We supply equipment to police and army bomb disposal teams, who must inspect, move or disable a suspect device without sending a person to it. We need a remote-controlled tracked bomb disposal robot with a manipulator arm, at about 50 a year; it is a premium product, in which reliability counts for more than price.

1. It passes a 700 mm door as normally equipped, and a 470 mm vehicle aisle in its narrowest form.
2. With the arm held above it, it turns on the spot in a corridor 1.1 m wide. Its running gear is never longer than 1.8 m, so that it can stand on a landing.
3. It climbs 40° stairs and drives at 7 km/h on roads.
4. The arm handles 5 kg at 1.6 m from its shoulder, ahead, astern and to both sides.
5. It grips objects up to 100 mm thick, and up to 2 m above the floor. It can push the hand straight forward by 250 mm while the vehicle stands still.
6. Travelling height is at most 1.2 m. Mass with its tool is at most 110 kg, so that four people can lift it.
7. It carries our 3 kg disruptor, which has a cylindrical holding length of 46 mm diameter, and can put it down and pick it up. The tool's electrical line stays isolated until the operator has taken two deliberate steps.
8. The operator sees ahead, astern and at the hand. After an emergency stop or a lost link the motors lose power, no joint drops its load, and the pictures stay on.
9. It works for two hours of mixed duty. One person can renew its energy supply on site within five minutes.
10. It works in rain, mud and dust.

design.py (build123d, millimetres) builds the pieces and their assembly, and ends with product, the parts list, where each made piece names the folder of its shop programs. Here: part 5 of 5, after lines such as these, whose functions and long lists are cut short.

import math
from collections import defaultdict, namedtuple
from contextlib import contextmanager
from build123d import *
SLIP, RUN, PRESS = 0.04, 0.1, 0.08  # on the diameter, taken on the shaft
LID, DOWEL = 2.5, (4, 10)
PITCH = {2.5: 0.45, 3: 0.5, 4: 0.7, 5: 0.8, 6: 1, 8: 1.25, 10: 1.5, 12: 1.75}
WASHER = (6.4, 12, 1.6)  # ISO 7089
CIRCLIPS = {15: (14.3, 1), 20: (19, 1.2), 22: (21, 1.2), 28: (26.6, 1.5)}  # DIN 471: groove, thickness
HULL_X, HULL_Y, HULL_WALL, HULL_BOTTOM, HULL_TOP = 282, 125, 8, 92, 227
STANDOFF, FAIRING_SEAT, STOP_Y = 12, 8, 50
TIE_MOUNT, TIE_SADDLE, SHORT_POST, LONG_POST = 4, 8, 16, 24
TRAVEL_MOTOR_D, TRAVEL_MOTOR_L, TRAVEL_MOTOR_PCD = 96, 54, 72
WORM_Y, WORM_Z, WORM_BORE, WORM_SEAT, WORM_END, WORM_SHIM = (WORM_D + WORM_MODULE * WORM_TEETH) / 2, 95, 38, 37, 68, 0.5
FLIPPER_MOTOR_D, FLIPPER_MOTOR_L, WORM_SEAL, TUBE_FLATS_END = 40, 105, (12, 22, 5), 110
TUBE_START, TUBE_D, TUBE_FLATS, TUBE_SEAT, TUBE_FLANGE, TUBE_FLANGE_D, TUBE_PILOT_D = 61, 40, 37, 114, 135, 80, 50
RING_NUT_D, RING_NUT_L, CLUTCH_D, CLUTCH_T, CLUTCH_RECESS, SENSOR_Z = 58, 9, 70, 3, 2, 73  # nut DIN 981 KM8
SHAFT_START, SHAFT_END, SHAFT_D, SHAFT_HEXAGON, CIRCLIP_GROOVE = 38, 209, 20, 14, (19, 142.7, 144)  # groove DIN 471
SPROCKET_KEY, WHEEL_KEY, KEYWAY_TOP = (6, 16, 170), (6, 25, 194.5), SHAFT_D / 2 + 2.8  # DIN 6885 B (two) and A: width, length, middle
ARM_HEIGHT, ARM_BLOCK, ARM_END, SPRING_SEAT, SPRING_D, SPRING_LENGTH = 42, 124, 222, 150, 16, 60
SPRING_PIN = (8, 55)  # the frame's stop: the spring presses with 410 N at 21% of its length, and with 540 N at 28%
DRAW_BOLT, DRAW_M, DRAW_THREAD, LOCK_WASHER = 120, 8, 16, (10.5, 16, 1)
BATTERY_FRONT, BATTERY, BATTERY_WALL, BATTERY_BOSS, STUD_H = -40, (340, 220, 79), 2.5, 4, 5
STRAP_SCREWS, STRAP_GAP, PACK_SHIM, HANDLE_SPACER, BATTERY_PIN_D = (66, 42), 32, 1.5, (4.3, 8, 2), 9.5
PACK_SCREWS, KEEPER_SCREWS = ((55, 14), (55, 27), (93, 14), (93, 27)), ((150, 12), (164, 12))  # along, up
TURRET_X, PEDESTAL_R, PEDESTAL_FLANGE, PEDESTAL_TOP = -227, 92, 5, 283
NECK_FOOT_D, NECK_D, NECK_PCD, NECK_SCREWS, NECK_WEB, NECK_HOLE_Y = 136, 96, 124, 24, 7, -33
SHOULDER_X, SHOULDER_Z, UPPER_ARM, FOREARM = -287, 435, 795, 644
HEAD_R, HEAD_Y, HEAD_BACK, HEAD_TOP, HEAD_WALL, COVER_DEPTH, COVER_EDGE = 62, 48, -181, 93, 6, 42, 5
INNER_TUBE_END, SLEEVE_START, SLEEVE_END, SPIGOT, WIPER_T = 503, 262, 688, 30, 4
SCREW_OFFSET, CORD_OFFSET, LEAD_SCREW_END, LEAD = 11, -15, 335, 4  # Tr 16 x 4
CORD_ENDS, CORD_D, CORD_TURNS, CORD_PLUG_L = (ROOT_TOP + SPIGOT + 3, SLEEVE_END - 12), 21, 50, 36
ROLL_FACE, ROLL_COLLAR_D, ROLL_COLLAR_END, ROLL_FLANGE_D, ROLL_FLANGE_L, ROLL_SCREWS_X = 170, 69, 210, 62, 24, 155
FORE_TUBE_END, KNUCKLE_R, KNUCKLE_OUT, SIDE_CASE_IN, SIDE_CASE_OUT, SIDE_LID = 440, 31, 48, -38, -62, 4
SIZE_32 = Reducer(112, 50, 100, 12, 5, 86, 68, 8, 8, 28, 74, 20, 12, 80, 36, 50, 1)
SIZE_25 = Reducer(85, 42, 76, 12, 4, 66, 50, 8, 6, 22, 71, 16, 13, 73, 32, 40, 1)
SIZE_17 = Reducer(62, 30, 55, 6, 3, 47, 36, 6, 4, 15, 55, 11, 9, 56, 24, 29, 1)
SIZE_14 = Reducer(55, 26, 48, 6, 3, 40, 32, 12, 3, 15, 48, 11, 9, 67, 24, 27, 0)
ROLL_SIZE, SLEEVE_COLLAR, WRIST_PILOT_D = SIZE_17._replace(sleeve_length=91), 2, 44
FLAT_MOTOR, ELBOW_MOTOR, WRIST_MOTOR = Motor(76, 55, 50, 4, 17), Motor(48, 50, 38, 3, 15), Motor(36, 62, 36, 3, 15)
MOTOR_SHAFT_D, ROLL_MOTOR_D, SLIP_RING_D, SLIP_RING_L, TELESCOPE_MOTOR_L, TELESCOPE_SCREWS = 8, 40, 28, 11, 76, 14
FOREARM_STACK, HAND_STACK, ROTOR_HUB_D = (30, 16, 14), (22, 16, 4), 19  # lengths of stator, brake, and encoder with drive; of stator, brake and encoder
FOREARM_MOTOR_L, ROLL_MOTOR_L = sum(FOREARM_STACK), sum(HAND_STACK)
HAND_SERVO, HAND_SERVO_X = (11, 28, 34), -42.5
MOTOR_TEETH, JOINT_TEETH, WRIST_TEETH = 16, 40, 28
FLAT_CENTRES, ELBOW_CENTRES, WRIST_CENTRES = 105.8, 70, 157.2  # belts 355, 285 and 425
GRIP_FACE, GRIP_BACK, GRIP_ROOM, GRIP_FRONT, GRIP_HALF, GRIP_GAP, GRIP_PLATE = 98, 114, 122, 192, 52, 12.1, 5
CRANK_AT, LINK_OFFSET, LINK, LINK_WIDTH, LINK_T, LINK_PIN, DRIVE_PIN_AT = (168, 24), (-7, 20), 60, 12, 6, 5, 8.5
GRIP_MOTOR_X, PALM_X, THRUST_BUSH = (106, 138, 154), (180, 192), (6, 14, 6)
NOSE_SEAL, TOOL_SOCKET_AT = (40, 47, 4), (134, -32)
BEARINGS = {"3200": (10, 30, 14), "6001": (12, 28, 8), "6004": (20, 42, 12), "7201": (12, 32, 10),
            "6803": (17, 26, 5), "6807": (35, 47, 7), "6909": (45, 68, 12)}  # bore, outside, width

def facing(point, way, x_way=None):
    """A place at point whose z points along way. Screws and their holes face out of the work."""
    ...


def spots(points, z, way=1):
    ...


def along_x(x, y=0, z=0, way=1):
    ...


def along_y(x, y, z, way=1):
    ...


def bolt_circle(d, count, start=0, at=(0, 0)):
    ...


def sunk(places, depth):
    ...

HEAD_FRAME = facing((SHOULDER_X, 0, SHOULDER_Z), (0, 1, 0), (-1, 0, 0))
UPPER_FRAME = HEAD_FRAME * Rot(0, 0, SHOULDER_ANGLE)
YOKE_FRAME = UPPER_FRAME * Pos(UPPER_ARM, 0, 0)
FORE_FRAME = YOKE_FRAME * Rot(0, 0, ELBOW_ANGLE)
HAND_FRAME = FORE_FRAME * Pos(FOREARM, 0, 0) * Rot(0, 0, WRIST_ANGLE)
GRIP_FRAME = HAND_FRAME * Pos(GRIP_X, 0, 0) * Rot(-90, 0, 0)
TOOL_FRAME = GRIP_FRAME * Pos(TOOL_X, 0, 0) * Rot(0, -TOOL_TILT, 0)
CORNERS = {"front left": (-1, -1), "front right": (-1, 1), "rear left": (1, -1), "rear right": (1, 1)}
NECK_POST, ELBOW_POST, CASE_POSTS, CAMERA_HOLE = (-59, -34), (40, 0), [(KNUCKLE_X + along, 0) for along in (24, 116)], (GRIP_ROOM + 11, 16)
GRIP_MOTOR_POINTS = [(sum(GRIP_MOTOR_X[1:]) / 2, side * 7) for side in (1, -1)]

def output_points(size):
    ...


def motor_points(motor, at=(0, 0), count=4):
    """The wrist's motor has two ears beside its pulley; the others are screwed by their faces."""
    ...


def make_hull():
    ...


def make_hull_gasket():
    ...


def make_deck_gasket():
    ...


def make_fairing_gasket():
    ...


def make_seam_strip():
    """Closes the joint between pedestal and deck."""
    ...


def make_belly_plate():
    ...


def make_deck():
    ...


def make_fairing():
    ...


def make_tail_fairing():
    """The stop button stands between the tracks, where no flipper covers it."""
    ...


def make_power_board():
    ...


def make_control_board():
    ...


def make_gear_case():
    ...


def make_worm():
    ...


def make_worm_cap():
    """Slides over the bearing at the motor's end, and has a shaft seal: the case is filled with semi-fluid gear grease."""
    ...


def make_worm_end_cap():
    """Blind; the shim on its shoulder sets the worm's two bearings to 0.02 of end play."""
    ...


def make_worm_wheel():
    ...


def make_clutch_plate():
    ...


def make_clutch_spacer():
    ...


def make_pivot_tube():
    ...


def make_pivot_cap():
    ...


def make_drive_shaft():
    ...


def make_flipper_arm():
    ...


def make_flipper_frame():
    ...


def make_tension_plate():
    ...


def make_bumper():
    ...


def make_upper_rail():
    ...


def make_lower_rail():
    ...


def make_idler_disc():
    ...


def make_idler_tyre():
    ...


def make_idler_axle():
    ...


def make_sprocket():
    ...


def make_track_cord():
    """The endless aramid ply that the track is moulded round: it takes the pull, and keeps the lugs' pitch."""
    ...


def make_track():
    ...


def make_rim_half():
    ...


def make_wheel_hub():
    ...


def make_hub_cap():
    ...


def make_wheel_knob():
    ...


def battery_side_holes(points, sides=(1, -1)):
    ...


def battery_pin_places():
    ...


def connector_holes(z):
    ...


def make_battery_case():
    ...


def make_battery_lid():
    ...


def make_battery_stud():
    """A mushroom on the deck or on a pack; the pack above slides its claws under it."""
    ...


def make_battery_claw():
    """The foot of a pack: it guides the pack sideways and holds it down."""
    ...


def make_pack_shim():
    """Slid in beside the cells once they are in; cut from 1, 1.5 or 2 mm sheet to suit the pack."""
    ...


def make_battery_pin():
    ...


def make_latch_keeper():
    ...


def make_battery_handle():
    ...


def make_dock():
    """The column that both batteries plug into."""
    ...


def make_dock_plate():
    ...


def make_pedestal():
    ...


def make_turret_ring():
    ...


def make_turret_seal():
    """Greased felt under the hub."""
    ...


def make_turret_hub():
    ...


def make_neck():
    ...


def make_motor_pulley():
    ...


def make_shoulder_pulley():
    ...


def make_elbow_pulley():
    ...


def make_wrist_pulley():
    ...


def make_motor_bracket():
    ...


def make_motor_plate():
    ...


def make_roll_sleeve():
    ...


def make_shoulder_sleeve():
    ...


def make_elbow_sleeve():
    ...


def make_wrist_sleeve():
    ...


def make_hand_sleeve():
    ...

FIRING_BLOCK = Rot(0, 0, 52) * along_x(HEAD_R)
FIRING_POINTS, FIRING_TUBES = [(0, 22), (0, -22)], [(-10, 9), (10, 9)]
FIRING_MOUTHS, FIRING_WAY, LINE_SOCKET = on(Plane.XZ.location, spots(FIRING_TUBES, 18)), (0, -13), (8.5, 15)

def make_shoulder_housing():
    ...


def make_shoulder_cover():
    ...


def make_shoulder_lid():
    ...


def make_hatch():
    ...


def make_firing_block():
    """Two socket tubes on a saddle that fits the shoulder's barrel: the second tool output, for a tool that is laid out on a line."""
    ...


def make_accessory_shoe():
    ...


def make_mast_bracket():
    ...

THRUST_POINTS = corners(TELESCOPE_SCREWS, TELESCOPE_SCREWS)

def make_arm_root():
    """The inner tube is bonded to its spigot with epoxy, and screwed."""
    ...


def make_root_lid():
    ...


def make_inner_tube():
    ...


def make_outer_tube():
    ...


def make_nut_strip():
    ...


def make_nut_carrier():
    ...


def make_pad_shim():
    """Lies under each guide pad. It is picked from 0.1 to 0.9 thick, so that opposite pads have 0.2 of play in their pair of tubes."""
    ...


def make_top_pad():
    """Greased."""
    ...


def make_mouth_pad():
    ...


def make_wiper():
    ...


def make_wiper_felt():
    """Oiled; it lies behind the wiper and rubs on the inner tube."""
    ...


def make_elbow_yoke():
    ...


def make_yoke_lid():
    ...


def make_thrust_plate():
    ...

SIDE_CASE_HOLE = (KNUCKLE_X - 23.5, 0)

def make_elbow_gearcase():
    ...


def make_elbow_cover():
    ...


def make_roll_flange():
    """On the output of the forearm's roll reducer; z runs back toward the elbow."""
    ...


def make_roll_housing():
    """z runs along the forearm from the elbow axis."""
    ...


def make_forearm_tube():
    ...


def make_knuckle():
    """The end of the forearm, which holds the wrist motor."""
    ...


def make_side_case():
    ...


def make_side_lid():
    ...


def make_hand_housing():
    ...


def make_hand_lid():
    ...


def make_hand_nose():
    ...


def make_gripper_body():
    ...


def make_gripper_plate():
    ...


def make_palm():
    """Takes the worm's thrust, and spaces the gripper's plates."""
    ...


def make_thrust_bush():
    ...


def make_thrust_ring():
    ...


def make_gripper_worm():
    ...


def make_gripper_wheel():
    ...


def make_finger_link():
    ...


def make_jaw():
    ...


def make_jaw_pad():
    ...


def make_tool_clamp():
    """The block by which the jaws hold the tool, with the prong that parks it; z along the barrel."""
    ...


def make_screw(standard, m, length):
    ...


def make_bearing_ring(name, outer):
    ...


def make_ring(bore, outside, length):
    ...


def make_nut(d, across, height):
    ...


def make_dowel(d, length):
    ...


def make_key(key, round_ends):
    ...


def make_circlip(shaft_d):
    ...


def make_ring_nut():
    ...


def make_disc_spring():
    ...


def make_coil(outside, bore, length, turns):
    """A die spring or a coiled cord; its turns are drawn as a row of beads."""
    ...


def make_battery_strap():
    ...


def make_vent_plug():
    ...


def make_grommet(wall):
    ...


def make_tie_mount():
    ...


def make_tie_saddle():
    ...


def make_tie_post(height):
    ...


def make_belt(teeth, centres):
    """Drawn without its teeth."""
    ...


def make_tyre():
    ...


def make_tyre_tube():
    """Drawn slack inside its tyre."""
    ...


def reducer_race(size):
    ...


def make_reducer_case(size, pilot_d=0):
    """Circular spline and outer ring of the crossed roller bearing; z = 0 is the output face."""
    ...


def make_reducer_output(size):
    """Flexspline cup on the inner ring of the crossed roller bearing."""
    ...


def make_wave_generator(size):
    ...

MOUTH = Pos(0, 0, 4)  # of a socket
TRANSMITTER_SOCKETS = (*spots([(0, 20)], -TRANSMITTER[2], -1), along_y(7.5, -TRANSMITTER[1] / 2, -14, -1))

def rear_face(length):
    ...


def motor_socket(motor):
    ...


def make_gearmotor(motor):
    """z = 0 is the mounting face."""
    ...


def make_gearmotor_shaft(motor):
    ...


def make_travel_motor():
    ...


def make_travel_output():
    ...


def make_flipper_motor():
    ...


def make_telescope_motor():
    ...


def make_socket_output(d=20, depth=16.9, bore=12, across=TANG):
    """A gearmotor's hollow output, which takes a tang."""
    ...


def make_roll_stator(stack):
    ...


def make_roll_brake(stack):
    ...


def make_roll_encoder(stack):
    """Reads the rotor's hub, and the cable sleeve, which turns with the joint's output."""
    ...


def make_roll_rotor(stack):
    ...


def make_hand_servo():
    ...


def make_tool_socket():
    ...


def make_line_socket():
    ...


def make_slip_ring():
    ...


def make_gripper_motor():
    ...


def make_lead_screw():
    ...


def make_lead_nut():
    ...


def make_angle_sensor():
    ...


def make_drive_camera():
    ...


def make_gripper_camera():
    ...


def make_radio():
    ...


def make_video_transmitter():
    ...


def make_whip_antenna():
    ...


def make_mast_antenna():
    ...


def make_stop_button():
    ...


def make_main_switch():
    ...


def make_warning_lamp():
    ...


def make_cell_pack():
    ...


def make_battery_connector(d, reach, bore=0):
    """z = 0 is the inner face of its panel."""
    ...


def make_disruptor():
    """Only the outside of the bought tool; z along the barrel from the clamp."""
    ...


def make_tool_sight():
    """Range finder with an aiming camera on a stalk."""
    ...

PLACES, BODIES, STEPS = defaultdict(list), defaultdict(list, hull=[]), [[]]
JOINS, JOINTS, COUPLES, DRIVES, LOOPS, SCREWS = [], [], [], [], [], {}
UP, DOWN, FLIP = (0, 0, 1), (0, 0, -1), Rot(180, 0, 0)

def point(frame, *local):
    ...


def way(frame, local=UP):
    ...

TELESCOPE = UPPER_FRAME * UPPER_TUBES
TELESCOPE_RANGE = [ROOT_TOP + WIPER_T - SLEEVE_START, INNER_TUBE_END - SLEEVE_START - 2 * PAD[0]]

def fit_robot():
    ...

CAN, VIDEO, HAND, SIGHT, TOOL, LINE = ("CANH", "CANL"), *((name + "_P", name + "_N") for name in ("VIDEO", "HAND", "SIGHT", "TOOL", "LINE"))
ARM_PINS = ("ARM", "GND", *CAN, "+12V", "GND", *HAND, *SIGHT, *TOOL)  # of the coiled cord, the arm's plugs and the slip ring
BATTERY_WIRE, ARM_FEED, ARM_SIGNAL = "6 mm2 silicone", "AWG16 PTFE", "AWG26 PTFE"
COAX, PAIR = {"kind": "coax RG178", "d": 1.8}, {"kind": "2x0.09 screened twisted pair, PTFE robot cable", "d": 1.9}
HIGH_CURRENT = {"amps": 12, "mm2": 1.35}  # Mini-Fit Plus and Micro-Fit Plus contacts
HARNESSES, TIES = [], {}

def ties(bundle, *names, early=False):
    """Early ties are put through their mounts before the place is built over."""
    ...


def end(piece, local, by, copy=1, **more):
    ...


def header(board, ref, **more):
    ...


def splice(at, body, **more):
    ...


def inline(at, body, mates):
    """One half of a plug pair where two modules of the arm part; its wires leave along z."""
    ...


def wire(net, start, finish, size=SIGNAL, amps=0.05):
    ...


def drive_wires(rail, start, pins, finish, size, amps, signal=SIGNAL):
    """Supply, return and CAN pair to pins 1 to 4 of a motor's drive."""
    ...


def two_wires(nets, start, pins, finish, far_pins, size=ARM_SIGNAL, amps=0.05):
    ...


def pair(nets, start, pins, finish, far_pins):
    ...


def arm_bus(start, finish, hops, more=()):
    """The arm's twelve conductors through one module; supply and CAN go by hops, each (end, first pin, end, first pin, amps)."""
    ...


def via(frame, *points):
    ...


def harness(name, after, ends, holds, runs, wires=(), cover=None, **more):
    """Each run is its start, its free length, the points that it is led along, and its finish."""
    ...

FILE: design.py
def wire_turret():
    world, head, root, block = Location(), HEAD_FRAME, UPPER_FRAME, HEAD_FRAME * FIRING_BLOCK
    up_the_axis = via(world, (-256, 0, 112), (-270, 0, 150), (-254, 0, 180), (-232, 0, 195), (TURRET_X, 0, 215), (TURRET_X, 0, 290), (TURRET_X, NECK_HOLE_Y, 362))
    through_the_shoulder = via(head, (-50, -8, -54), (-24, 2, -73), (-2, 0, -54), (0, 0, -28), (0, 0, 52)) + via(root, (14, 0, 76), (36, 0, 72))
    lines = {f"line {k}": end("Line socket", rear_face(LINE_SOCKET[1]), "solder", k) for k in (1, 2)}
    fork = {"at": point(block, *FIRING_WAY, -10), "along": way(block)}
    harness("Trunk", "Cord plug-1",
            {"board": header("Power", "J8", fitted_in_place=True, **HIGH_CURRENT),
             "motor": end("Flat gearmotor", motor_socket(FLAT_MOTOR) * MOUTH, "Mini-Fit 2x3", 2, fitted_in_place=True, **HIGH_CURRENT),
             "video": end("Video transmitter", TRANSMITTER_SOCKETS[0] * MOUTH, "Micro-Fit 2x5", fitted_in_place=True), "cord": end("Cord plug", FLIP, "lead", pitch=1), **lines},
            ties(7.5, "trunk 1", "trunk 2", "neck") | ties(4.5, "head") | ties(6, "root") | {"fork": fork},
            [("board", 115, via(world, (-68, 24, 140), (-96, 14, 106)), "trunk 2"), ("trunk 2", 90, [], "trunk 1"), ("trunk 1", 375, up_the_axis, "neck"),
             ("neck", 135, via(head, (-52, 10, -52), (-42, 38, -66), (-52, 53, -58)), "motor"), ("neck", 145, via(head, (-56, 20, -36), (-62, 68, -35)), "head"),
             ("head", 95, via(head, (-138, 76, -52), (-156, 60, -64)), "video"), ("neck", 295, through_the_shoulder, "root"), ("root", 30, [], "cord"),
             ("neck", 150, via(head, (-46, 12, -38), (-16, 40, -30), (12, 38, -16)), "fork"),
             *(("fork", 34, via(block, (x / 8, FIRING_WAY[1] + 2, 2), (0.7 * x, 0, 6)), name) for (x, _), name in zip(FIRING_TUBES, lines))],
            two_wires(("SHOULDER", "GND"), "board", (1, 9), "motor", 1, ARM_FEED, 7) + two_wires(ARM_PINS[:2], "board", (5, 13), "cord", 1, ARM_FEED, 9.5)
            + two_wires(ARM_PINS[4:6], "board", (3, 11), "video", 1, amps=1.15) + two_wires(ARM_PINS[4:6], "video", 9, "cord", 5, amps=0.45)
            + [wire(net, f"board.{pin}", name + ".1", ARM_SIGNAL, 1) for net, pin, name in zip(LINE, (8, 16), lines)],
            cables=[pair(CAN, "board", (2, 10), "motor", 3), pair(CAN, "motor", 5, "cord", 3), pair(VIDEO, "board", (4, 12), "video", 3),
                    pair(HAND, "video", 5, "cord", 7), pair(SIGHT, "video", 7, "cord", 9), pair(TOOL, "board", (7, 15), "cord", 11)])
    harness("Mast feeder", "Mast antenna-1",
            {"video": end("Video transmitter", TRANSMITTER_SOCKETS[1] * MOUTH, "SMA", fitted_in_place=True), "mast": end("Mast antenna", rear_face(18), "lead")}, {},
            [("video", 90, via(head, (-158, -31, -24), (-178, -36, -24), (-194, -28, -30)), "mast")], cables=[{**COAX, "from": "video", "to": "mast"}])


def wire_arm():
    """Elbow, forearm and hand are each wired on the bench, and plug together under the elbow's cover and the hand's lid."""
    yoke, fore, hand = YOKE_FRAME, FORE_FRAME, HAND_FRAME
    elbow_plug, wrist_plug = fore * along_x(80, -4, -41), hand * facing((2, 21, 22), (1, 0, 0), UP)
    seal = {"by": "glue", "on": "Side case-1", "at": point(fore, SIDE_CASE_HOLE[0] - 1.9, 0, SIDE_CASE_IN - 7), "along": way(fore), "after": "@side case"}
    harness("Elbow", "@telescope",
            {"cord": end("Cord plug", Pos(0, 0, CORD_PLUG_L), "lead", 2, pitch=1),
             "telescope": end("Telescope motor", rear_face(TELESCOPE_MOTOR_L) * MOUTH, "Micro-Fit 2x4", fitted_in_place=True, **HIGH_CURRENT),
             "motor": end("Elbow gearmotor", motor_socket(ELBOW_MOTOR) * MOUTH, "Micro-Fit 2x5", fitted_in_place=True, **HIGH_CURRENT),
             "lamp": end("Warning lamp", rear_face(5), "solder"), "out": inline(elbow_plug * FLIP, "elbow", "Forearm.in")},
            ties(7, "yoke", early=True) | ties(6, "elbow"),
            [("cord", 38, [], "yoke"), ("yoke", 130, via(yoke, (-22, 14, 66), (18, 16, 72), (24, 4, 92)), "telescope"),
             ("yoke", 202, via(yoke, (-26, 0, 66), (-8, 0, 66), (0, 0, 46), (0, 0, -24)) + via(fore, (12, 0, -41)), "elbow"),
             ("elbow", 34, [], "out"), ("elbow", 145, via(fore, (70, 16, -38), (108, 22, -28), (118, 18, 4)), "motor"),
             ("elbow", 48, via(fore, (27, -8, -36), (32, -22, -32)), "lamp")],
            **arm_bus("cord", "out", [("cord", 1, "telescope", 1, 9.5), ("telescope", 5, "motor", 1, 7.5), ("motor", 5, "out", 1, 4.5)],
                      two_wires(("LAMP_P", "LAMP_N"), "motor", 9, "lamp", 1)))
    harness("Forearm", "Tie saddle-4",
            {"in": inline(elbow_plug, "elbow", "Elbow.out"), "roll": end("Forearm encoder", Pos(13, 0) * rear_face(FOREARM_MOTOR_L), "lead"),
             "wrist": end("Wrist gearmotor", rear_face(WRIST_MOTOR.length), "solder", pitch=4, after="Wrist gearmotor-1"), "splice": splice(fore * Pos(424, 0, 0), "forearm"),
             "out": inline(wrist_plug * FLIP, "hand", "Hand.in")},
            ties(6, "saddle 1", "saddle 2", "case 1", "case 2", early=True) | ties(4.2, "saddle 3", "saddle 4", early=True) | {"seal": seal},
            [("in", 280, via(fore, (113, -6, -30), (121, -4, -8), (140, 0, 0), (ROLL_FACE, 0, 0), (270, 0, 0)), "saddle 1"), ("saddle 1", 52, [], "saddle 2"),
             ("saddle 2", 45, [], "splice"), ("roll", 80, [], "saddle 3"), ("saddle 3", 52, [], "saddle 4"), ("saddle 4", 44, [], "splice"),
             ("splice", 100, via(fore, (454, 0, 14), (461, 0, 34), (475, 0, 42)), "wrist"), ("splice", 75, via(fore, (452, 0, -8), (460, 0, -26)), "seal"),
             ("seal", 60, via(fore, (470, 0, -59), (490, 0, -61)), "case 1"), ("case 1", 94, [], "case 2"),
             ("case 2", 205, via(fore, (632, 0, -61), (FOREARM + 1, 0, -48), (FOREARM, 0, 2)) + via(hand, (-6, -2, 21), (-28, -4, 24), (-38, 10, 23), (-26, 21, 22)), "out")],
            **arm_bus("in", "out", [("in", 1, "splice", 1, 4.5), ("splice", 1, "roll", 1, 1.4), ("splice", 1, "wrist", 1, 1.4), ("splice", 1, "out", 1, 1.7)]))
    servo_top = Pos(0, 0, HAND_SERVO[2])
    harness("Hand", "Hand servo-1",
            {"in": inline(wrist_plug, "hand", "Forearm.out"), "servo": end("Hand servo", servo_top * Pos(0, -9), "lead", pitch=0.6),
             "motor": end("Roll encoder", Pos(-9, 13.5) * rear_face(ROLL_MOTOR_L), "lead", pitch=0.5), "rings": end("Slip ring", Pos(0, 11) * rear_face(SLIP_RING_L), "lead", pitch=1)},
            ties(6.3, "hand"),
            [("in", 95, via(hand, (30, 14, 27), (30, -12, 27)), "hand"), ("hand", 60, via(hand, (-30, -21, 21), (-41, -12, 13)), "servo"),
             ("hand", 60, via(hand, (18, -14, 19), (36, -9, 15)), "motor"), ("hand", 55, via(hand, (10, -16, 18), (18, -3, 13)), "rings")],
            drive_wires("ARM", "in", (1, 2, 3, 4), "servo", ARM_FEED, 1.7, ARM_SIGNAL) + drive_wires("GRIP", "servo", (5, 6, 7, 8), "rings", ARM_SIGNAL, 1, ARM_SIGNAL)
            + [wire(net, f"in.{k}", f"rings.{k}", ARM_SIGNAL, 1 if net in TOOL else 0.45 if k < 7 else 0.05) for k, net in enumerate(ARM_PINS[4:], 5)]
            + [wire("ROLL_" + name, f"servo.{k + 8}", f"motor.{k}", *(("AWG22 PTFE", 2.4) if k < 4 else (ARM_SIGNAL, 0.1 if k > 7 else 0.05)))
               for k, name in enumerate(("U", "V", "W", "5V", "0V", "CLOCK", "DATA", "BRAKE_P", "BRAKE_N"), 1)], "twisted")
    sight_nets = [(net, k) for k, net in enumerate(ARM_PINS, 1) if k > 2 and net not in HAND]
    harness("Gripper", "Tool socket-1",
            {"rings": end("Slip ring rotor", Pos(0, 0, SLIP_RING_L + 4), "lead", pitch=0.6), "motor": end("Gripper motor", along_x(GRIP_MOTOR_X[0], -1, 0, -1), "solder", pitch=0.9),
             "camera": end("Gripper camera", Pos(*CAMERA_HOLE, -GRIP_GAP - GRIP_PLATE), "solder", pitch=0.9), "socket": end("Tool socket", rear_face(8), "solder", pitch=0.9)}, {},
            [("rings", 114, via(GRIP_FRAME, (96, 0, 0), (100, 0, -8), (101, -8, -2), (101, -3, 8), (101, 4, 4)), "motor"),
             ("rings", 120, via(GRIP_FRAME, (94, 2.5, 0), (102, 8, 0), (109, 14.5, 0), (124, 15, 0), (132, 16, -7)), "camera"),
             ("rings", 116, via(GRIP_FRAME, (94, -2.5, 0), (102, -8, 0), (109, -14.5, 0), (126, -15, 0)), "socket")],
            drive_wires("GRIP", "rings", (1, 2, 3, 4), "motor", ARM_SIGNAL, 1, ARM_SIGNAL)
            + two_wires(ARM_PINS[4:6], "rings", 5, "camera", 1, amps=0.2) + two_wires(HAND, "rings", 7, "camera", 3)
            + [wire(net, f"rings.{ring}", f"socket.{k}", ARM_SIGNAL, 1 if net in TOOL else 0.25 if ring in (5, 6) else 0.05) for k, (net, ring) in enumerate(sight_nets, 1)], "twisted")
    colours = ("white", "brown", "green", "yellow", "grey", "pink", "blue", "red")  # DIN 47100
    harness("Sight lead", "@tool", {"plug": end("Tool socket", Pos(0, 0, 12), "M8 8", exit=way(GRIP_FRAME, (1, -0.6, 0))), "sight": end("Tool sight", along_y(60, -21, -24, -1), "lead")}, {},
            [("plug", 220, via(GRIP_FRAME, (190, -76, 0), (280, -70, 0)), "sight")],
            cables=[{"kind": "8x0.14 screened twisted pairs, black", "d": 4.6, "from": "plug", "to": "sight",
                     "cores": [[net, str(k), str(k), colour, 1 if net in TOOL else 0.25] for k, ((net, _), colour) in enumerate(zip(sight_nets, colours), 1)]}])
    harness("Tool lead", "Tool sight-1", {"sight": end("Tool sight", Pos(62, 12, 30), "lead"), "tool": end("Disruptor", Pos(-34, 18, 212) * FLIP, "lead")}, {},
            [("sight", 230, via(TOOL_FRAME, (46, 30, 66), (4, 42, 108), (-30, 30, 165)), "tool")],
            cables=[{**pair(TOOL, "sight", 1, "tool", 1), "kind": "2x0.25 grey cable", "d": 3.5}])


# ================================================================ parts list
ALUMINIUM, STRONG, SHEET, ALLOY_STEEL, STAINLESS = "aluminium 6061-T6", "aluminium 7075-T6", "aluminium 5052-H32", "alloy steel 42CrMo4", "stainless steel 303"
ACETAL, BRONZE, HARD_STAINLESS, SHIM_STEEL = "acetal (POM)", "phosphor bronze", "stainless steel 420", "stainless steel 304"
BLUE, GREY, BLACK, OLIVE, DARK = "#1428b4 paint", "#8f897e paint", "#16171a paint", "#767058 anodised aluminium", "#4b4537 anodised aluminium"
MADE = {  # material and finish: pieces
    (ALUMINIUM, BLUE): ("Hull", "Pedestal"),
    (ALUMINIUM, GREY): ("Battery case", "Dock", "Turret ring", "Turret hub", "Shoulder cover", "Accessory shoe", "Mast bracket", "Arm root", "Outer tube",
                        "Elbow yoke", "Elbow gearcase", "Elbow cover", "Roll housing", "Forearm tube", "Knuckle", "Side case", "Side lid",
                        "Hand housing", "Hand nose"),
    (ALUMINIUM, BLACK): ("Neck", "Shoulder housing", "Hatch", "Firing block", "Roll flange", "Gripper body", "Palm", "Hub cap", "Tool clamp"),
    (ALUMINIUM, DARK): ("Idler disc", "Rim half", "Wheel hub"),
    (ALUMINIUM, "#a39a84 anodised aluminium"): ("Inner tube",),
    (ALUMINIUM, "aluminium"): ("Gear case", "Worm cap", "Worm end cap", "Pivot cap", "Motor pulley", "Shoulder pulley", "Elbow pulley", "Wrist pulley",
                               "Motor bracket", "Nut carrier"),
    (STRONG, OLIVE): ("Flipper arm", "Flipper frame", "Sprocket"),
    (STRONG, GREY): ("Battery handle",),
    (STRONG, DARK): ("Finger link", "Jaw"),
    (SHEET, GREY): ("Deck", "Battery lid", "Latch keeper", "Dock plate", "Root lid", "Yoke lid", "Hand lid"),
    (SHEET, BLACK): ("Belly plate", "Shoulder lid", "Gripper plate"),
    (SHEET, DARK): ("Tension plate",),
    (SHEET, "aluminium"): ("Motor plate", "Thrust plate", "Pack shim"),
    (ALLOY_STEEL, "blackened steel"): ("Worm", "Clutch plate", "Clutch spacer"),
    (HARD_STAINLESS, "stainless steel"): ("Gripper worm",),
    (ALLOY_STEEL, "zinc steel"): ("Pivot tube", "Drive shaft"),
    (STAINLESS, BLACK): ("Wheel knob",),
    (STAINLESS, "stainless steel"): ("Idler axle", "Battery pin", "Battery stud", "Nut strip"),
    (SHIM_STEEL, "stainless steel"): ("Pad shim",),
    (BRONZE, "bronze"): ("Thrust bush", "Thrust ring"),
    (ACETAL, "black plastic"): ("Upper rail", "Lower rail", "Bumper", "Battery claw"),
    (ACETAL, "white plastic"): ("Shoulder sleeve", "Elbow sleeve", "Roll sleeve", "Wrist sleeve", "Hand sleeve", "Top pad", "Mouth pad"),
    (ACETAL, "#8f897e plastic"): ("Wiper",),
    ("PA12", BLUE): ("Fairing", "Tail fairing"),
    ("rubber NR", "black rubber"): ("Track", "Idler tyre", "Jaw pad"),
    ("rubber EPDM", "black rubber"): ("Hull gasket", "Deck gasket"),
    ("foam", "black rubber"): ("Fairing gasket", "Seam strip"),
    ("felt", "black rubber"): ("Turret seal", "Wiper felt"),
    ("FR4", "green plastic"): ("Power board", "Control board"),
}


def threads(places, m, depth, male=False, pitch=None):
    return [{"male": male, "d": m, "pitch": pitch or PITCH[m], "from": point(place), "to": point(place, 0, 0, -depth)} for place in places]


def bought(name, grams, finish="steel", material="steel", **more):
    return {"bought": name, "grams": grams, "finish": finish, "material": material, **more}


def gearmotor(piece, output, name, grams, holes=(), fitted="brake, absolute encoder and CAN drive"):
    name = f"geared servo motor 24 V {name}, with {fitted}"
    return {piece: bought(name, grams, "black paint", threads=list(holes)), f"{piece} {output}": {"bought": name, "material": "steel"}}


def reducer(joint, size, name, grams):
    """High-torque cup gear sets (CSG-2A: size 32 is 110 across and bears 281 / 484 N m, size 25 is 85 across and bears 140 / 229), whose circular spline is the case."""
    name = f"strain wave reducer unit {name}, high-torque cup type, hollow shaft, with crossed roller bearing"
    return {joint + " reducer case": bought(name, 0.6 * grams), joint + " wave generator": bought(name, 0.125 * grams),
            joint + " flexspline": bought(name, 0.275 * grams, threads=threads(spots(output_points(size), 0), size.out_m, reducer_race(size) - 1))}

def motor_threads(motor):
    return threads(spots(motor_points(motor, count=8), 0), motor.m, 8)


def parts_list():
    centre, rubber, plastic = [Location()], ("black rubber", "rubber NBR"), ("black plastic", "PA6")
    roll_motor = "frameless hollow motor kit 24 V 40 W, 0.2 N m, with 0.2 N m spring brake and absolute encoders for rotor and output"
    forearm_motor = "frameless hollow motor kit 24 V 60 W, 0.32 N m, with spring brake, CAN drive and absolute encoders for rotor and output"
    lead_screw, slip_ring = "lead screw Tr16x4 with bronze nut, ends machined", "pancake slip ring, 12 circuits of 2 A, with leads"
    tyre = "lugged pneumatic tyre 4.00-4 (300 x 100) with its tube and bent valve"
    cut = {"Wheel knob": threads([Pos(0, 0, DRAW_THREAD - DRAW_BOLT)], DRAW_M, DRAW_THREAD, True),
           "Drive shaft": threads([Pos(0, 0, SHAFT_END)], DRAW_M, DRAW_THREAD),
           "Battery pin": threads([Pos(0, 0, -3)], 8, 12, True), "Battery case": threads(battery_pin_places(), 8, 17)}
    return {
        **{piece: {"folder": piece.lower().replace(" ", "_"), "material": material, "finish": finish, **({"threads": cut[piece]} if piece in cut else {})}
           for (material, finish), pieces in MADE.items() for piece in pieces},
        **{piece: {"bought": f"{standard} M{m}x{length}", "finish": "zinc steel"} for piece, (standard, m, length) in SCREWS.items()},
        **{f"Bearing {name} {ring}": {"bought": f"BEARING {name}"} for name in ("6001", "6004", "6803") for ring in ("inner", "outer")},
        **{f"Bearing {name} {ring}": bought(f"{kind} ball bearing {name}", share * grams)
           for name, kind, grams in (("6807", "sealed", 28), ("6909", "sealed", 126), ("3200", "double-row", 50), ("7201", "angular contact", 36))
           for ring, share in (("inner", 0.25), ("outer", 0.75))},
        **gearmotor("Travel motor", "output", "400 W, 0.6 N m, 45:1", 1150, threads(spots(bolt_circle(TRAVEL_MOTOR_PCD, 12), 0), 5, 10)),
        **gearmotor("Flipper motor", "output", "100 W, 0.27 N m, 66:1", 590),
        **gearmotor("Flat gearmotor", "shaft", "150 W, 4:1", 635, motor_threads(FLAT_MOTOR)),
        **gearmotor("Elbow gearmotor", "shaft", "80 W, 3:1", 305, motor_threads(ELBOW_MOTOR)),
        **gearmotor("Wrist gearmotor", "shaft", "40 W, 3:1", 205, motor_threads(WRIST_MOTOR)),
        **gearmotor("Telescope motor", "output", "100 W, 14:1", 330, threads(spots(THRUST_POINTS, 0), 4, 9), "absolute encoder and CAN drive"),
        **gearmotor("Gripper motor", "output", "20 W, 231:1", 105, threads(spots(GRIP_MOTOR_POINTS, GRIP_GAP), 3, 6), "Hall sensors, CAN drive and 120 ohm bus terminator"),
        **reducer("Turret", SIZE_32, "size 32, 80:1", 2400),
        **reducer("Shoulder", SIZE_32, "size 32, 160:1", 2400),
        **reducer("Elbow", SIZE_25, "size 25, 160:1", 1200),
        **reducer("Roll", SIZE_17, "size 17, 120:1", 460),
        **reducer("Wrist", SIZE_17, "size 17, 120:1", 460),
        **reducer("Hand", SIZE_14, "size 14, 100:1", 330),
        "Roll stator": bought(roll_motor, 85, "copper"),
        "Roll brake": bought(roll_motor, 85),
        "Roll encoder": bought(roll_motor, 10, "green plastic", "FR4"),
        "Hand servo": bought("potted CAN servo drive 24 V 5 A, with a brake output, a fused 2 A output and leads", 22, "aluminium", "aluminium"),
        "Roll rotor": bought(roll_motor, 53),
        "Forearm stator": bought(forearm_motor, 120, "copper"),
        "Forearm brake": bought(forearm_motor, 85),
        "Forearm encoder": bought(forearm_motor, 25, "green plastic", "FR4"),
        "Forearm rotor": bought(forearm_motor, 65),
        "Lead screw": bought(lead_screw, 450, threads=threads([Pos(0, 0, SLEEVE_END + BEARINGS["3200"][2] + 8)], 10, 8, True)),
        "Lead nut": bought(lead_screw, 65, "bronze", "bronze"),
        "Lock nut": {"bought": "ISO4035 M10"},
        "Washer": {"bought": "ISO7089 M6"},
        "Vent plug": bought("pressure equalising plug M8 with membrane", 8, "stainless steel", threads=threads(centre, 8, HULL_WALL, True)),
        "Slip ring": bought(slip_ring, 10, *plastic),
        "Slip ring rotor": bought(slip_ring, 3, "brass", "brass"),
        "Coiled cord": bought("coiled cord, PUR, 2x1.3 mm2 + 5 screened pairs of 0.14 mm2, retracts to 300 mm", 190, "black rubber", "TPU"),
        "Cord plug": bought("12-pole coupling of the coiled cord, two contacts of 12 A, with leads", 8, *plastic),
        "Belt 355": bought("timing belt HTD 355-5M-9", 12, *rubber),
        "Belt 285": bought("timing belt HTD 285-5M-9", 10, *rubber),
        "Belt 425": bought("timing belt HTD 425-5M-9", 15, *rubber),
        "Pivot seal": bought("shaft seal 50x62x7", 14, *rubber),
        "Ring nut": bought("slotted ring nut DIN 981 KM8, M40x1.5, set with high-strength threadlocker", 85, threads=threads([FLIP], TUBE_D, RING_NUT_L, pitch=1.5)),
        "Disc spring": bought("disc spring DIN 2093 70x40.5x5, free height 6.2", 100, "blackened steel", "spring steel"),
        "Tension spring": bought("die spring ISO 10243 16x76 red, 25.7 N/mm, free length 76", 40, "red paint", "spring steel"),
        "Spring pin": bought("parallel pin ISO 2338 8x55", 22),
        "Track cord": bought("endless aramid cord ply 60 x 1, rubberised, 1614 long, 12 kN", 100, "black rubber", "aramid"),
        "Worm seal": bought("shaft seal 12x22x5", 3, *rubber),
        "Nose seal": bought("shaft seal G 40x47x4", 4, *rubber),
        "Worm shim": bought("bearing shim 26x32, picked from 0.1 to 1 thick", 1),
        # a gear maker plunges these wheels with a hob of the worm's own size; a wheel that is hobbed straight across would touch at a point
        "Worm wheel": bought("throated worm wheel, module 3, 26 teeth, aluminium bronze CuAl10Fe5Ni5, bored 40", 560, "bronze", "bronze"),
        "Gripper wheel": bought("throated worm wheel, module 1.5, 20 teeth, aluminium bronze CuAl10Fe5Ni5, reamed for its pins", 62, "bronze", "bronze"),
        **{f"Circlip {d}": bought(f"circlip DIN 471 {d}x{thickness}", 1, "blackened steel", "spring steel", flexible=True) for d, (_, thickness) in CIRCLIPS.items()},
        **{piece: bought(f"parallel key DIN 6885 {form} {key[0]}x{key[0]}x{key[1]}", key[0] ** 2 * key[1] // 140)
           for piece, form, key in (("Sprocket key", "B", SPROCKET_KEY), ("Wheel key", "A", WHEEL_KEY))},
        "Flipper dowel": {"bought": "ISO2338 6x16"},
        "Neck dowel": {"bought": "ISO2338 6x12"},
        "Jaw pin": {"bought": "ISO2338 5x24"},
        "Pivot pin": {"bought": "ISO2338 5x32"},
        "Drive pin": {"bought": "ISO2338 4x24"},
        "Dowel": {"bought": "ISO2338 4x10"},
        "Lock washer": bought("serrated safety washer 10.5x16x1", 1, "blackened steel"),
        "Handle spacer": bought("spacer 4.3x8x2", 0.5, "stainless steel"),
        "Standoff": {"bought": f"STANDOFF M3x{STANDOFF}"},
        "Battery strap": bought("strap handle with a steel core, 132 between its holes", 30, *plastic),
        "Tie saddle": bought("cable tie saddle with M3 insert", 1, "white plastic", "PA6", threads=threads([FLIP], 3, TIE_SADDLE - 3)),
        "Tool socket": bought("sealed panel socket M8, 8 poles, M10 mounting thread, with solder cups", 8, threads=threads(centre, 10, 8, True)),
        "Line socket": bought("insulated 4 mm press-in socket with solder tag", 2, *plastic),
        "Tie mount": bought("adhesive cable tie mount 12 x 12", 0.3, "white plastic", "PA6"),
        **{f"Tie post {height}": bought(f"cable tie stand-off {height} mm, M3 stud", 1, "white plastic", "PA6", threads=threads(centre, 3, 3, True))
           for height in (SHORT_POST, LONG_POST)},
        "Main switch": bought("sealed latching push switch M12, 30 V 3 A", 8, threads=threads(centre, 12, 10, True, 0.75)),
        "Main switch nut": bought("lock nut M12x0.75", 1.5, threads=threads([FLIP], 12, 3, pitch=0.75)),
        "Camera bush": bought("rubber cable bush 5 x 7 x 5", 0.2, *rubber),
        "Mast grommet": bought("rubber grommet for a 12 mm hole in 6 mm", 1, *rubber),
        "Tyre": bought(tyre, 1060, "black rubber", "rubber NR"),
        "Tyre tube": bought(tyre, 140, *rubber),
        "Magnet ring": bought("magnetic ring for an off-axis absolute encoder", 28, "dark grey plastic", "ferrite"),
        "Angle sensor": bought("Hall angle sensor M8, 5 V, PWM output, with lead", 8, threads=threads(centre, 8, 11, True)),
        "Drive camera": bought("sealed camera 12 V 2 W with LED light, M24 barrel", 50, "black paint", "aluminium", threads=threads(centre, 24, 12, True, 1.5)),
        "Camera nut": bought("lock nut M24x1.5", 3, *plastic, threads=threads([FLIP], 24, 5, pitch=1.5)),
        "Gripper camera": bought("sealed camera 12 V 2 W with LED light", 60, "#2a2926 paint", "aluminium",
                                 threads=threads(spots(GRIP_MOTOR_POINTS, -GRIP_GAP - GRIP_PLATE), 3, 7)),
        "Radio": bought("data radio modem 12 V 6 W", 140, "aluminium", "aluminium"),
        "Video transmitter": bought("video transmitter 12 V 8 W, three inputs, 12 V looped through", 90, "aluminium", "aluminium"),
        "Whip antenna": bought("whip antenna 433 MHz with foot and coax lead", 60, *plastic),
        "Mast antenna": bought("collinear antenna 2.3 GHz, M12 stud, coax lead", 80, "#d9dcd8 plastic", "PA6", threads=threads(centre, 12, 18, True)),
        "Stop button": bought("sealed emergency stop button 22 mm, 30 V 3 A, with leads", 30, "red plastic", "PA6", threads=threads(centre, 22, 12, True, 1)),
        "Stop button nut": bought("lock nut M22x1", 2, *plastic, threads=threads([FLIP], 22, 4, pitch=1)),
        "Warning lamp": bought("LED indicator 24 V, M8, with solder tags", 5, "orange plastic", "PC", threads=threads(centre, 8, 5, True)),
        "Cell pack": bought("lithium-ion pack 25.2 V 20 Ah for parallel use, M4 inserts in its end plates, with protection board, fuse and thermistor", 2300, "#3a6fb0 plastic", "PA6",
                            threads=threads(sunk(battery_side_holes(PACK_SCREWS + KEEPER_SCREWS), BATTERY_WALL + PACK_SHIM), 4, 6.5)),
        "Battery plug": bought("blind-mate power plug, 2 poles 40 A, M3 inserts", 25, *plastic, threads=threads(connector_holes(0), 3, 5)),
        "Battery socket": bought("blind-mate power socket, 2 poles 40 A that float by 1 mm, M3 inserts", 25, *plastic, threads=threads(connector_holes(0), 3, 5)),
        "Disruptor": bought("recoilless disruptor with its lead", 2400, "#1b1c20 paint"),
        "Tool sight": bought("range finder and aiming camera 12 V 3 W, CAN and video, with a lead that also carries the tool's pair", 250, "#1b1c20 paint", "aluminium"),
    }


def in_tree_order(joints, body="hull"):
    return [one for joint in joints if joint["on"] == body for one in (joint, *in_tree_order(joints, joint["moves"]))]


def copies(piece, shape):
    return [place * shape for place in PLACES[piece]]


if __name__ == "__main__":
    fit_robot()
    assembly = Compound(children=[
        *copies("Hull", make_hull()),  # Hull
        *copies("Fairing", make_fairing()),  # Fairing
        *copies("Tail fairing", make_tail_fairing()),  # Tail fairing
        *copies("Fairing gasket", make_fairing_gasket()),  # Fairing gasket
        *copies("Gear case", make_gear_case()),  # Gear case
        *copies("Worm", make_worm()),  # Worm
        *copies("Worm cap", make_worm_cap()),  # Worm cap
        *copies("Worm end cap", make_worm_end_cap()),  # Worm end cap
        *copies("Pivot cap", make_pivot_cap()),  # Pivot cap
        *copies("Pivot tube", make_pivot_tube()),  # Pivot tube
        *copies("Clutch spacer", make_clutch_spacer()),  # Clutch spacer
        *copies("Clutch plate", make_clutch_plate()),  # Clutch plate
        *copies("Worm wheel", make_worm_wheel()),  # Worm wheel
        *copies("Drive shaft", make_drive_shaft()),  # Drive shaft
        *copies("Hull gasket", make_hull_gasket()),  # Hull gasket
        *copies("Deck gasket", make_deck_gasket()),  # Deck gasket
        *copies("Belly plate", make_belly_plate()),  # Belly plate
        *copies("Power board", make_power_board()),  # Power board
        *copies("Control board", make_control_board()),  # Control board
        *copies("Pedestal", make_pedestal()),  # Pedestal
        *copies("Shoulder sleeve", make_shoulder_sleeve()),  # Shoulder sleeve
        *copies("Turret ring", make_turret_ring()),  # Turret ring
        *copies("Turret seal", make_turret_seal()),  # Turret seal
        *copies("Turret hub", make_turret_hub()),  # Turret hub
        *copies("Shoulder housing", make_shoulder_housing()),  # Shoulder housing
        *copies("Neck", make_neck()),  # Neck
        *copies("Motor bracket", make_motor_bracket()),  # Motor bracket
        *copies("Motor pulley", make_motor_pulley()),  # Motor pulley
        *copies("Shoulder pulley", make_shoulder_pulley()),  # Shoulder pulley
        *copies("Shoulder lid", make_shoulder_lid()),  # Shoulder lid
        *copies("Hatch", make_hatch()),  # Hatch
        *copies("Firing block", make_firing_block()),  # Firing block
        *copies("Accessory shoe", make_accessory_shoe()),  # Accessory shoe
        *copies("Mast bracket", make_mast_bracket()),  # Mast bracket
        *copies("Arm root", make_arm_root()),  # Arm root
        *copies("Seam strip", make_seam_strip()),  # Seam strip
        *copies("Dock", make_dock()),  # Dock
        *copies("Dock plate", make_dock_plate()),  # Dock plate
        *copies("Deck", make_deck()),  # Deck
        *copies("Flipper arm", make_flipper_arm()),  # Flipper arm
        *copies("Sprocket", make_sprocket()),  # Sprocket
        *copies("Flipper frame", make_flipper_frame()),  # Flipper frame
        *copies("Upper rail", make_upper_rail()),  # Upper rail
        *copies("Lower rail", make_lower_rail()),  # Lower rail
        *copies("Idler axle", make_idler_axle()),  # Idler axle
        *copies("Idler disc", make_idler_disc()),  # Idler disc
        *copies("Idler tyre", make_idler_tyre()),  # Idler tyre
        *copies("Bumper", make_bumper()),  # Bumper
        *copies("Tension plate", make_tension_plate()),  # Tension plate
        *copies("Track", make_track()),  # Track
        *copies("Track cord", make_track_cord()),  # Track cord
        *copies("Wheel hub", make_wheel_hub()),  # Wheel hub
        *copies("Rim half", make_rim_half()),  # Rim half
        *copies("Hub cap", make_hub_cap()),  # Hub cap
        *copies("Wheel knob", make_wheel_knob()),  # Wheel knob
        *copies("Elbow gearcase", make_elbow_gearcase()),  # Elbow gearcase
        *copies("Elbow sleeve", make_elbow_sleeve()),  # Elbow sleeve
        *copies("Motor plate", make_motor_plate()),  # Motor plate
        *copies("Elbow pulley", make_elbow_pulley()),  # Elbow pulley
        *copies("Elbow yoke", make_elbow_yoke()),  # Elbow yoke
        *copies("Thrust plate", make_thrust_plate()),  # Thrust plate
        *copies("Outer tube", make_outer_tube()),  # Outer tube
        *copies("Nut strip", make_nut_strip()),  # Nut strip
        *copies("Inner tube", make_inner_tube()),  # Inner tube
        *copies("Nut carrier", make_nut_carrier()),  # Nut carrier
        *copies("Pad shim", make_pad_shim()),  # Pad shim
        *copies("Top pad", make_top_pad()),  # Top pad
        *copies("Mouth pad", make_mouth_pad()),  # Mouth pad
        *copies("Wiper", make_wiper()),  # Wiper
        *copies("Wiper felt", make_wiper_felt()),  # Wiper felt
        *copies("Roll housing", make_roll_housing()),  # Roll housing
        *copies("Roll sleeve", make_roll_sleeve()),  # Roll sleeve
        *copies("Roll flange", make_roll_flange()),  # Roll flange
        *copies("Forearm tube", make_forearm_tube()),  # Forearm tube
        *copies("Knuckle", make_knuckle()),  # Knuckle
        *copies("Side case", make_side_case()),  # Side case
        *copies("Wrist sleeve", make_wrist_sleeve()),  # Wrist sleeve
        *copies("Wrist pulley", make_wrist_pulley()),  # Wrist pulley
        *copies("Hand housing", make_hand_housing()),  # Hand housing
        *copies("Hand sleeve", make_hand_sleeve()),  # Hand sleeve
        *copies("Hand nose", make_hand_nose()),  # Hand nose
        *copies("Gripper body", make_gripper_body()),  # Gripper body
        *copies("Gripper worm", make_gripper_worm()),  # Gripper worm
        *copies("Jaw", make_jaw()),  # Jaw
        *copies("Jaw pad", make_jaw_pad()),  # Jaw pad
        *copies("Finger link", make_finger_link()),  # Finger link
        *copies("Gripper wheel", make_gripper_wheel()),  # Gripper wheel
        *copies("Palm", make_palm()),  # Palm
        *copies("Thrust bush", make_thrust_bush()),  # Thrust bush
        *copies("Thrust ring", make_thrust_ring()),  # Thrust ring
        *copies("Gripper plate", make_gripper_plate()),  # Gripper plate
        *copies("Shoulder cover", make_shoulder_cover()),  # Shoulder cover
        *copies("Root lid", make_root_lid()),  # Root lid
        *copies("Yoke lid", make_yoke_lid()),  # Yoke lid
        *copies("Elbow cover", make_elbow_cover()),  # Elbow cover
        *copies("Side lid", make_side_lid()),  # Side lid
        *copies("Hand lid", make_hand_lid()),  # Hand lid
        *copies("Battery case", make_battery_case()),  # Battery case
        *copies("Latch keeper", make_latch_keeper()),  # Latch keeper
        *copies("Battery lid", make_battery_lid()),  # Battery lid
        *copies("Battery pin", make_battery_pin()),  # Battery pin
        *copies("Battery handle", make_battery_handle()),  # Battery handle
        *copies("Battery stud", make_battery_stud()),  # Battery stud
        *copies("Battery claw", make_battery_claw()),  # Battery claw
        *copies("Pack shim", make_pack_shim()),  # Pack shim
        *copies("Tool clamp", make_tool_clamp()),  # Tool clamp
        *copies("Vent plug", make_vent_plug()),  # Vent plug
        *copies("Dowel", make_dowel(*DOWEL)),  # Dowel
        *copies("Worm seal", make_ring(*WORM_SEAL)),  # Worm seal
        *copies("Worm shim", make_ring(26, 31.8, WORM_SHIM)),  # Worm shim
        *copies("Drive camera", make_drive_camera()),  # Drive camera
        *copies("Camera nut", make_nut(24, 30, 5)),  # Camera nut
        *copies("Flipper motor", make_flipper_motor()),  # Flipper motor
        *copies("Flipper motor output", make_socket_output()),  # Flipper motor output
        *copies("Travel motor", make_travel_motor()),  # Travel motor
        *copies("Travel motor output", make_travel_output()),  # Travel motor output
        *copies("Angle sensor", make_angle_sensor()),  # Angle sensor
        *copies("Pivot seal", make_ring(TUBE_PILOT_D, 62, 7)),  # Pivot seal
        *copies("Disc spring", make_disc_spring()),  # Disc spring
        *copies("Ring nut", make_ring_nut()),  # Ring nut
        *copies("Magnet ring", make_ring(RING_NUT_D + RUN, 73, 5)),  # Magnet ring
        *copies("Circlip 15", make_circlip(15)),  # Circlip 15
        *copies("Circlip 20", make_circlip(20)),  # Circlip 20
        *copies("Circlip 22", make_circlip(22)),  # Circlip 22
        *copies("Circlip 28", make_circlip(28)),  # Circlip 28
        *copies("Tie mount", make_tie_mount()),  # Tie mount
        *copies("Tie saddle", make_tie_saddle()),  # Tie saddle
        *copies("Standoff", make_ring(3, 4.2, STANDOFF)),  # Standoff
        *copies("Radio", make_radio()),  # Radio
        *copies("Turret reducer case", make_reducer_case(SIZE_32)),  # Turret reducer case
        *copies("Turret flexspline", make_reducer_output(SIZE_32)),  # Turret flexspline
        *copies("Turret wave generator", make_wave_generator(SIZE_32)),  # Turret wave generator
        *copies("Neck dowel", make_dowel(6, 12)),  # Neck dowel
        *copies("Flat gearmotor", make_gearmotor(FLAT_MOTOR)),  # Flat gearmotor
        *copies("Flat gearmotor shaft", make_gearmotor_shaft(FLAT_MOTOR)),  # Flat gearmotor shaft
        *copies("Belt 355", make_belt(JOINT_TEETH, FLAT_CENTRES)),  # Belt 355
        *copies("Shoulder reducer case", make_reducer_case(SIZE_32)),  # Shoulder reducer case
        *copies("Shoulder flexspline", make_reducer_output(SIZE_32)),  # Shoulder flexspline
        *copies("Shoulder wave generator", make_wave_generator(SIZE_32)),  # Shoulder wave generator
        *copies("Video transmitter", make_video_transmitter()),  # Video transmitter
        *copies("Mast grommet", make_grommet(HEAD_WALL)),  # Mast grommet
        *copies("Mast antenna", make_mast_antenna()),  # Mast antenna
        *copies("Line socket", make_line_socket()),  # Line socket
        *copies("Cord plug", make_dowel(14, CORD_PLUG_L)),  # Cord plug
        *copies("Tie post 24", make_tie_post(LONG_POST)),  # Tie post 24
        *copies("Stop button nut", make_nut(22, 26, 4)),  # Stop button nut
        *copies("Stop button", make_stop_button()),  # Stop button
        *copies("Main switch", make_main_switch()),  # Main switch
        *copies("Main switch nut", make_nut(12, 15, 3)),  # Main switch nut
        *copies("Battery socket", make_battery_connector(30, 20, 26)),  # Battery socket
        *copies("Battery strap", make_battery_strap()),  # Battery strap
        *copies("Handle spacer", make_ring(*HANDLE_SPACER)),  # Handle spacer
        *copies("Whip antenna", make_whip_antenna()),  # Whip antenna
        *copies("Flipper dowel", make_dowel(6, 16)),  # Flipper dowel
        *copies("Sprocket key", make_key(SPROCKET_KEY, round_ends=False)),  # Sprocket key
        *copies("Tension spring", make_coil(SPRING_D, SPRING_PIN[0] + 0.4, SPRING_LENGTH, 15)),  # Tension spring
        *copies("Spring pin", make_dowel(*SPRING_PIN)),  # Spring pin
        *copies("Lock washer", make_ring(*LOCK_WASHER)),  # Lock washer
        *copies("Washer", make_ring(*WASHER)),  # Washer
        *copies("Wheel key", make_key(WHEEL_KEY, round_ends=True)),  # Wheel key
        *copies("Tyre", make_tyre()),  # Tyre
        *copies("Tyre tube", make_tyre_tube()),  # Tyre tube
        *copies("Elbow reducer case", make_reducer_case(SIZE_25)),  # Elbow reducer case
        *copies("Elbow flexspline", make_reducer_output(SIZE_25)),  # Elbow flexspline
        *copies("Elbow wave generator", make_wave_generator(SIZE_25)),  # Elbow wave generator
        *copies("Elbow gearmotor", make_gearmotor(ELBOW_MOTOR)),  # Elbow gearmotor
        *copies("Elbow gearmotor shaft", make_gearmotor_shaft(ELBOW_MOTOR)),  # Elbow gearmotor shaft
        *copies("Belt 285", make_belt(JOINT_TEETH, ELBOW_CENTRES)),  # Belt 285
        *copies("Warning lamp", make_warning_lamp()),  # Warning lamp
        *copies("Telescope motor", make_telescope_motor()),  # Telescope motor
        *copies("Telescope motor output", make_socket_output(bore=8, across=6)),  # Telescope motor output
        *copies("Lead screw", make_lead_screw()),  # Lead screw
        *copies("Lock nut", make_nut(10, 16, 5)),  # Lock nut
        *copies("Coiled cord", make_coil(CORD_D, 9, CORD_ENDS[1] - CORD_ENDS[0], CORD_TURNS)),  # Coiled cord
        *copies("Lead nut", make_lead_nut()),  # Lead nut
        *copies("Forearm stator", make_roll_stator(FOREARM_STACK)),  # Forearm stator
        *copies("Forearm rotor", make_roll_rotor(FOREARM_STACK)),  # Forearm rotor
        *copies("Forearm brake", make_roll_brake(FOREARM_STACK)),  # Forearm brake
        *copies("Forearm encoder", make_roll_encoder(FOREARM_STACK)),  # Forearm encoder
        *copies("Roll reducer case", make_reducer_case(SIZE_17)),  # Roll reducer case
        *copies("Roll flexspline", make_reducer_output(SIZE_17)),  # Roll flexspline
        *copies("Roll wave generator", make_wave_generator(SIZE_17)),  # Roll wave generator
        *copies("Wrist gearmotor", make_gearmotor(WRIST_MOTOR)),  # Wrist gearmotor
        *copies("Wrist gearmotor shaft", make_gearmotor_shaft(WRIST_MOTOR)),  # Wrist gearmotor shaft
        *copies("Wrist reducer case", make_reducer_case(SIZE_17, WRIST_PILOT_D)),  # Wrist reducer case
        *copies("Wrist flexspline", make_reducer_output(SIZE_17)),  # Wrist flexspline
        *copies("Wrist wave generator", make_wave_generator(SIZE_17)),  # Wrist wave generator
        *copies("Belt 425", make_belt(WRIST_TEETH, WRIST_CENTRES)),  # Belt 425
        *copies("Tie post 16", make_tie_post(SHORT_POST)),  # Tie post 16
        *copies("Slip ring", make_slip_ring()),  # Slip ring
        *copies("Slip ring rotor", make_dowel(SIZE_14.sleeve_bore + 2 * PRESS, SLIP_RING_L + 4)),  # Slip ring rotor
        *copies("Roll stator", make_roll_stator(HAND_STACK)),  # Roll stator
        *copies("Roll brake", make_roll_brake(HAND_STACK)),  # Roll brake
        *copies("Roll rotor", make_roll_rotor(HAND_STACK)),  # Roll rotor
        *copies("Roll encoder", make_roll_encoder(HAND_STACK)),  # Roll encoder
        *copies("Hand servo", make_hand_servo()),  # Hand servo
        *copies("Tool socket", make_tool_socket()),  # Tool socket
        *copies("Nose seal", make_ring(*NOSE_SEAL)),  # Nose seal
        *copies("Hand reducer case", make_reducer_case(SIZE_14)),  # Hand reducer case
        *copies("Hand flexspline", make_reducer_output(SIZE_14)),  # Hand flexspline
        *copies("Hand wave generator", make_wave_generator(SIZE_14)),  # Hand wave generator
        *copies("Camera bush", make_ring(5, 7, GRIP_PLATE)),  # Camera bush
        *copies("Gripper camera", make_gripper_camera()),  # Gripper camera
        *copies("Gripper motor", make_gripper_motor()),  # Gripper motor
        *copies("Gripper motor output", make_socket_output(11, 8.9, 8, 6)),  # Gripper motor output
        *copies("Jaw pin", make_dowel(LINK_PIN, 24)),  # Jaw pin
        *copies("Drive pin", make_dowel(4, 24)),  # Drive pin
        *copies("Pivot pin", make_dowel(LINK_PIN, 32)),  # Pivot pin
        *copies("Battery plug", make_battery_connector(24, 25)),  # Battery plug
        *copies("Cell pack", make_cell_pack()),  # Cell pack
        *copies("Disruptor", make_disruptor()),  # Disruptor
        *copies("Tool sight", make_tool_sight()),  # Tool sight
        *copies("Bearing 6807 inner", make_bearing_ring("6807", outer=False)),  # Bearing 6807 inner
        *copies("Bearing 6807 outer", make_bearing_ring("6807", outer=True)),  # Bearing 6807 outer
        *copies("Bearing 7201 inner", make_bearing_ring("7201", outer=False)),  # Bearing 7201 inner
        *copies("Bearing 7201 outer", make_bearing_ring("7201", outer=True)),  # Bearing 7201 outer
        *copies("Bearing 6909 inner", make_bearing_ring("6909", outer=False)),  # Bearing 6909 inner
        *copies("Bearing 6909 outer", make_bearing_ring("6909", outer=True)),  # Bearing 6909 outer
        *copies("Bearing 6803 inner", make_bearing_ring("6803", outer=False)),  # Bearing 6803 inner
        *copies("Bearing 6803 outer", make_bearing_ring("6803", outer=True)),  # Bearing 6803 outer
        *copies("Bearing 6004 inner", make_bearing_ring("6004", outer=False)),  # Bearing 6004 inner
        *copies("Bearing 6004 outer", make_bearing_ring("6004", outer=True)),  # Bearing 6004 outer
        *copies("Bearing 6001 inner", make_bearing_ring("6001", outer=False)),  # Bearing 6001 inner
        *copies("Bearing 6001 outer", make_bearing_ring("6001", outer=True)),  # Bearing 6001 outer
        *copies("Bearing 3200 inner", make_bearing_ring("3200", outer=False)),  # Bearing 3200 inner
        *copies("Bearing 3200 outer", make_bearing_ring("3200", outer=True)),  # Bearing 3200 outer
        *copies("Countersunk screw M3x8", make_screw("ISO10642", 3, 8)),  # Countersunk screw M3x8
        *copies("Countersunk screw M3x10", make_screw("ISO10642", 3, 10)),  # Countersunk screw M3x10
        *copies("Countersunk screw M3x12", make_screw("ISO10642", 3, 12)),  # Countersunk screw M3x12
        *copies("Countersunk screw M4x8", make_screw("ISO10642", 4, 8)),  # Countersunk screw M4x8
        *copies("Countersunk screw M4x10", make_screw("ISO10642", 4, 10)),  # Countersunk screw M4x10
        *copies("Countersunk screw M4x12", make_screw("ISO10642", 4, 12)),  # Countersunk screw M4x12
        *copies("Countersunk screw M4x14", make_screw("ISO10642", 4, 14)),  # Countersunk screw M4x14
        *copies("Countersunk screw M4x16", make_screw("ISO10642", 4, 16)),  # Countersunk screw M4x16
        *copies("Countersunk screw M4x20", make_screw("ISO10642", 4, 20)),  # Countersunk screw M4x20
        *copies("Set screw M4x5", make_screw("ISO4026", 4, 5)),  # Set screw M4x5
        *copies("Set screw M6x12", make_screw("ISO4026", 6, 12)),  # Set screw M6x12
        *copies("Cap screw M3x6", make_screw("ISO4762", 3, 6)),  # Cap screw M3x6
        *copies("Cap screw M3x8", make_screw("ISO4762", 3, 8)),  # Cap screw M3x8
        *copies("Cap screw M3x10", make_screw("ISO4762", 3, 10)),  # Cap screw M3x10
        *copies("Cap screw M3x12", make_screw("ISO4762", 3, 12)),  # Cap screw M3x12
        *copies("Cap screw M3x22", make_screw("ISO4762", 3, 22)),  # Cap screw M3x22
        *copies("Cap screw M3x25", make_screw("ISO4762", 3, 25)),  # Cap screw M3x25
        *copies("Cap screw M3x30", make_screw("ISO4762", 3, 30)),  # Cap screw M3x30
        *copies("Cap screw M4x10", make_screw("ISO4762", 4, 10)),  # Cap screw M4x10
        *copies("Cap screw M4x12", make_screw("ISO4762", 4, 12)),  # Cap screw M4x12
        *copies("Cap screw M4x14", make_screw("ISO4762", 4, 14)),  # Cap screw M4x14
        *copies("Cap screw M4x16", make_screw("ISO4762", 4, 16)),  # Cap screw M4x16
        *copies("Cap screw M4x20", make_screw("ISO4762", 4, 20)),  # Cap screw M4x20
        *copies("Cap screw M4x35", make_screw("ISO4762", 4, 35)),  # Cap screw M4x35
        *copies("Cap screw M4x40", make_screw("ISO4762", 4, 40)),  # Cap screw M4x40
        *copies("Cap screw M5x12", make_screw("ISO4762", 5, 12)),  # Cap screw M5x12
        *copies("Cap screw M5x14", make_screw("ISO4762", 5, 14)),  # Cap screw M5x14
        *copies("Cap screw M5x16", make_screw("ISO4762", 5, 16)),  # Cap screw M5x16
        *copies("Cap screw M5x30", make_screw("ISO4762", 5, 30)),  # Cap screw M5x30
        *copies("Cap screw M5x50", make_screw("ISO4762", 5, 50)),  # Cap screw M5x50
        *copies("Cap screw M6x16", make_screw("ISO4762", 6, 16)),  # Cap screw M6x16
        *copies("Cap screw M6x25", make_screw("ISO4762", 6, 25)),  # Cap screw M6x25
        *copies("Cap screw M8x20", make_screw("ISO4762", 8, 20)),  # Cap screw M8x20
        *copies("Button screw M3x6", make_screw("ISO7380", 3, 6)),  # Button screw M3x6
        *copies("Button screw M3x8", make_screw("ISO7380", 3, 8)),  # Button screw M3x8
        *copies("Button screw M3x10", make_screw("ISO7380", 3, 10)),  # Button screw M3x10
        *copies("Button screw M3x14", make_screw("ISO7380", 3, 14)),  # Button screw M3x14
        *copies("Button screw M4x10", make_screw("ISO7380", 4, 10)),  # Button screw M4x10
        *copies("Button screw M4x12", make_screw("ISO7380", 4, 12)),  # Button screw M4x12
        *copies("Button screw M4x14", make_screw("ISO7380", 4, 14)),  # Button screw M4x14
        *copies("Button screw M5x10", make_screw("ISO7380", 5, 10)),  # Button screw M5x10
        *copies("Button screw M6x12", make_screw("ISO7380", 6, 12)),  # Button screw M6x12
    ])

    product = {
        "name": "Tracked bomb disposal robot",
        "yearly": 50,
        "pieces": parts_list(),
        "bodies": dict(BODIES),
        "joins": JOINS,
        "joints": in_tree_order(JOINTS),
        "stops": [{"joint": "telescope", "at": TELESCOPE_RANGE[0], "between": ["Wiper-1", "Arm root-1"]},
                  {"joint": "telescope", "at": TELESCOPE_RANGE[1], "between": ["Mouth pad-1", "Top pad-1"]}],
        "loops": LOOPS,
        "couples": sorted(COUPLES, key=lambda couple: "belt" in couple),
        # the cord only stretches like a spring: it is a cable, and bears none of the arm's weight
        "springs": [{"copy": "Coiled cord-1", "from": ["upper arm", point(TELESCOPE, 0, CORD_OFFSET, CORD_ENDS[0])],
                     "to": ["sleeve", point(TELESCOPE, 0, CORD_OFFSET, CORD_ENDS[1])]}],
        "rolls": {"along": [-1, 0, 0], "wheels": [[corner + " wheel", f"Tyre-{k}"] for k, corner in enumerate(CORNERS, 1)]},
        "drives": DRIVES,
        "tools": [{"on": "Gripper body-1", "at": point(TOOL_FRAME), "payload_kg": 5}],
        # rails, drivers and the harness that reaches each unit are listed at the head of the wiring section
        "harnesses": HARNESSES,
        "order": STEPS[0],
        "show": [{"move": {"roll": 400, **{corner + " flipper": 50 for corner in CORNERS}, "shoulder": 25, "telescope": -160, "elbow": -10}, "seconds": 1.3},
                 {"move": {**{corner + " flipper": 0 for corner in CORNERS}, "turret": 35}, "seconds": 0.8},
                 {"move": {"turret": 0, "shoulder": 15, "telescope": 115, "elbow": 55, "wrist": -70}, "seconds": 1.2},
                 {"move": {"forearm roll": 40, "hand roll": -90}, "seconds": 0.6},
                 {"move": {"shoulder": 10, "telescope": -160, "elbow": -5, "forearm roll": 0, "wrist": -5, "hand roll": 0}, "seconds": 1},
                 {"move": {"shoulder": -23, "elbow": 3, "wrist": 20}, "seconds": 0.8},
                 {"move": {"grip": 30}, "seconds": 0.3}, {"move": {"grip": 0}, "seconds": 0.3},
                 {"move": {"roll": 0, "shoulder": 0, "telescope": 0, "elbow": 0, "wrist": 0}, "seconds": 1}],
        "spec": {"grams": 83000, "volts": 25.2},
    }
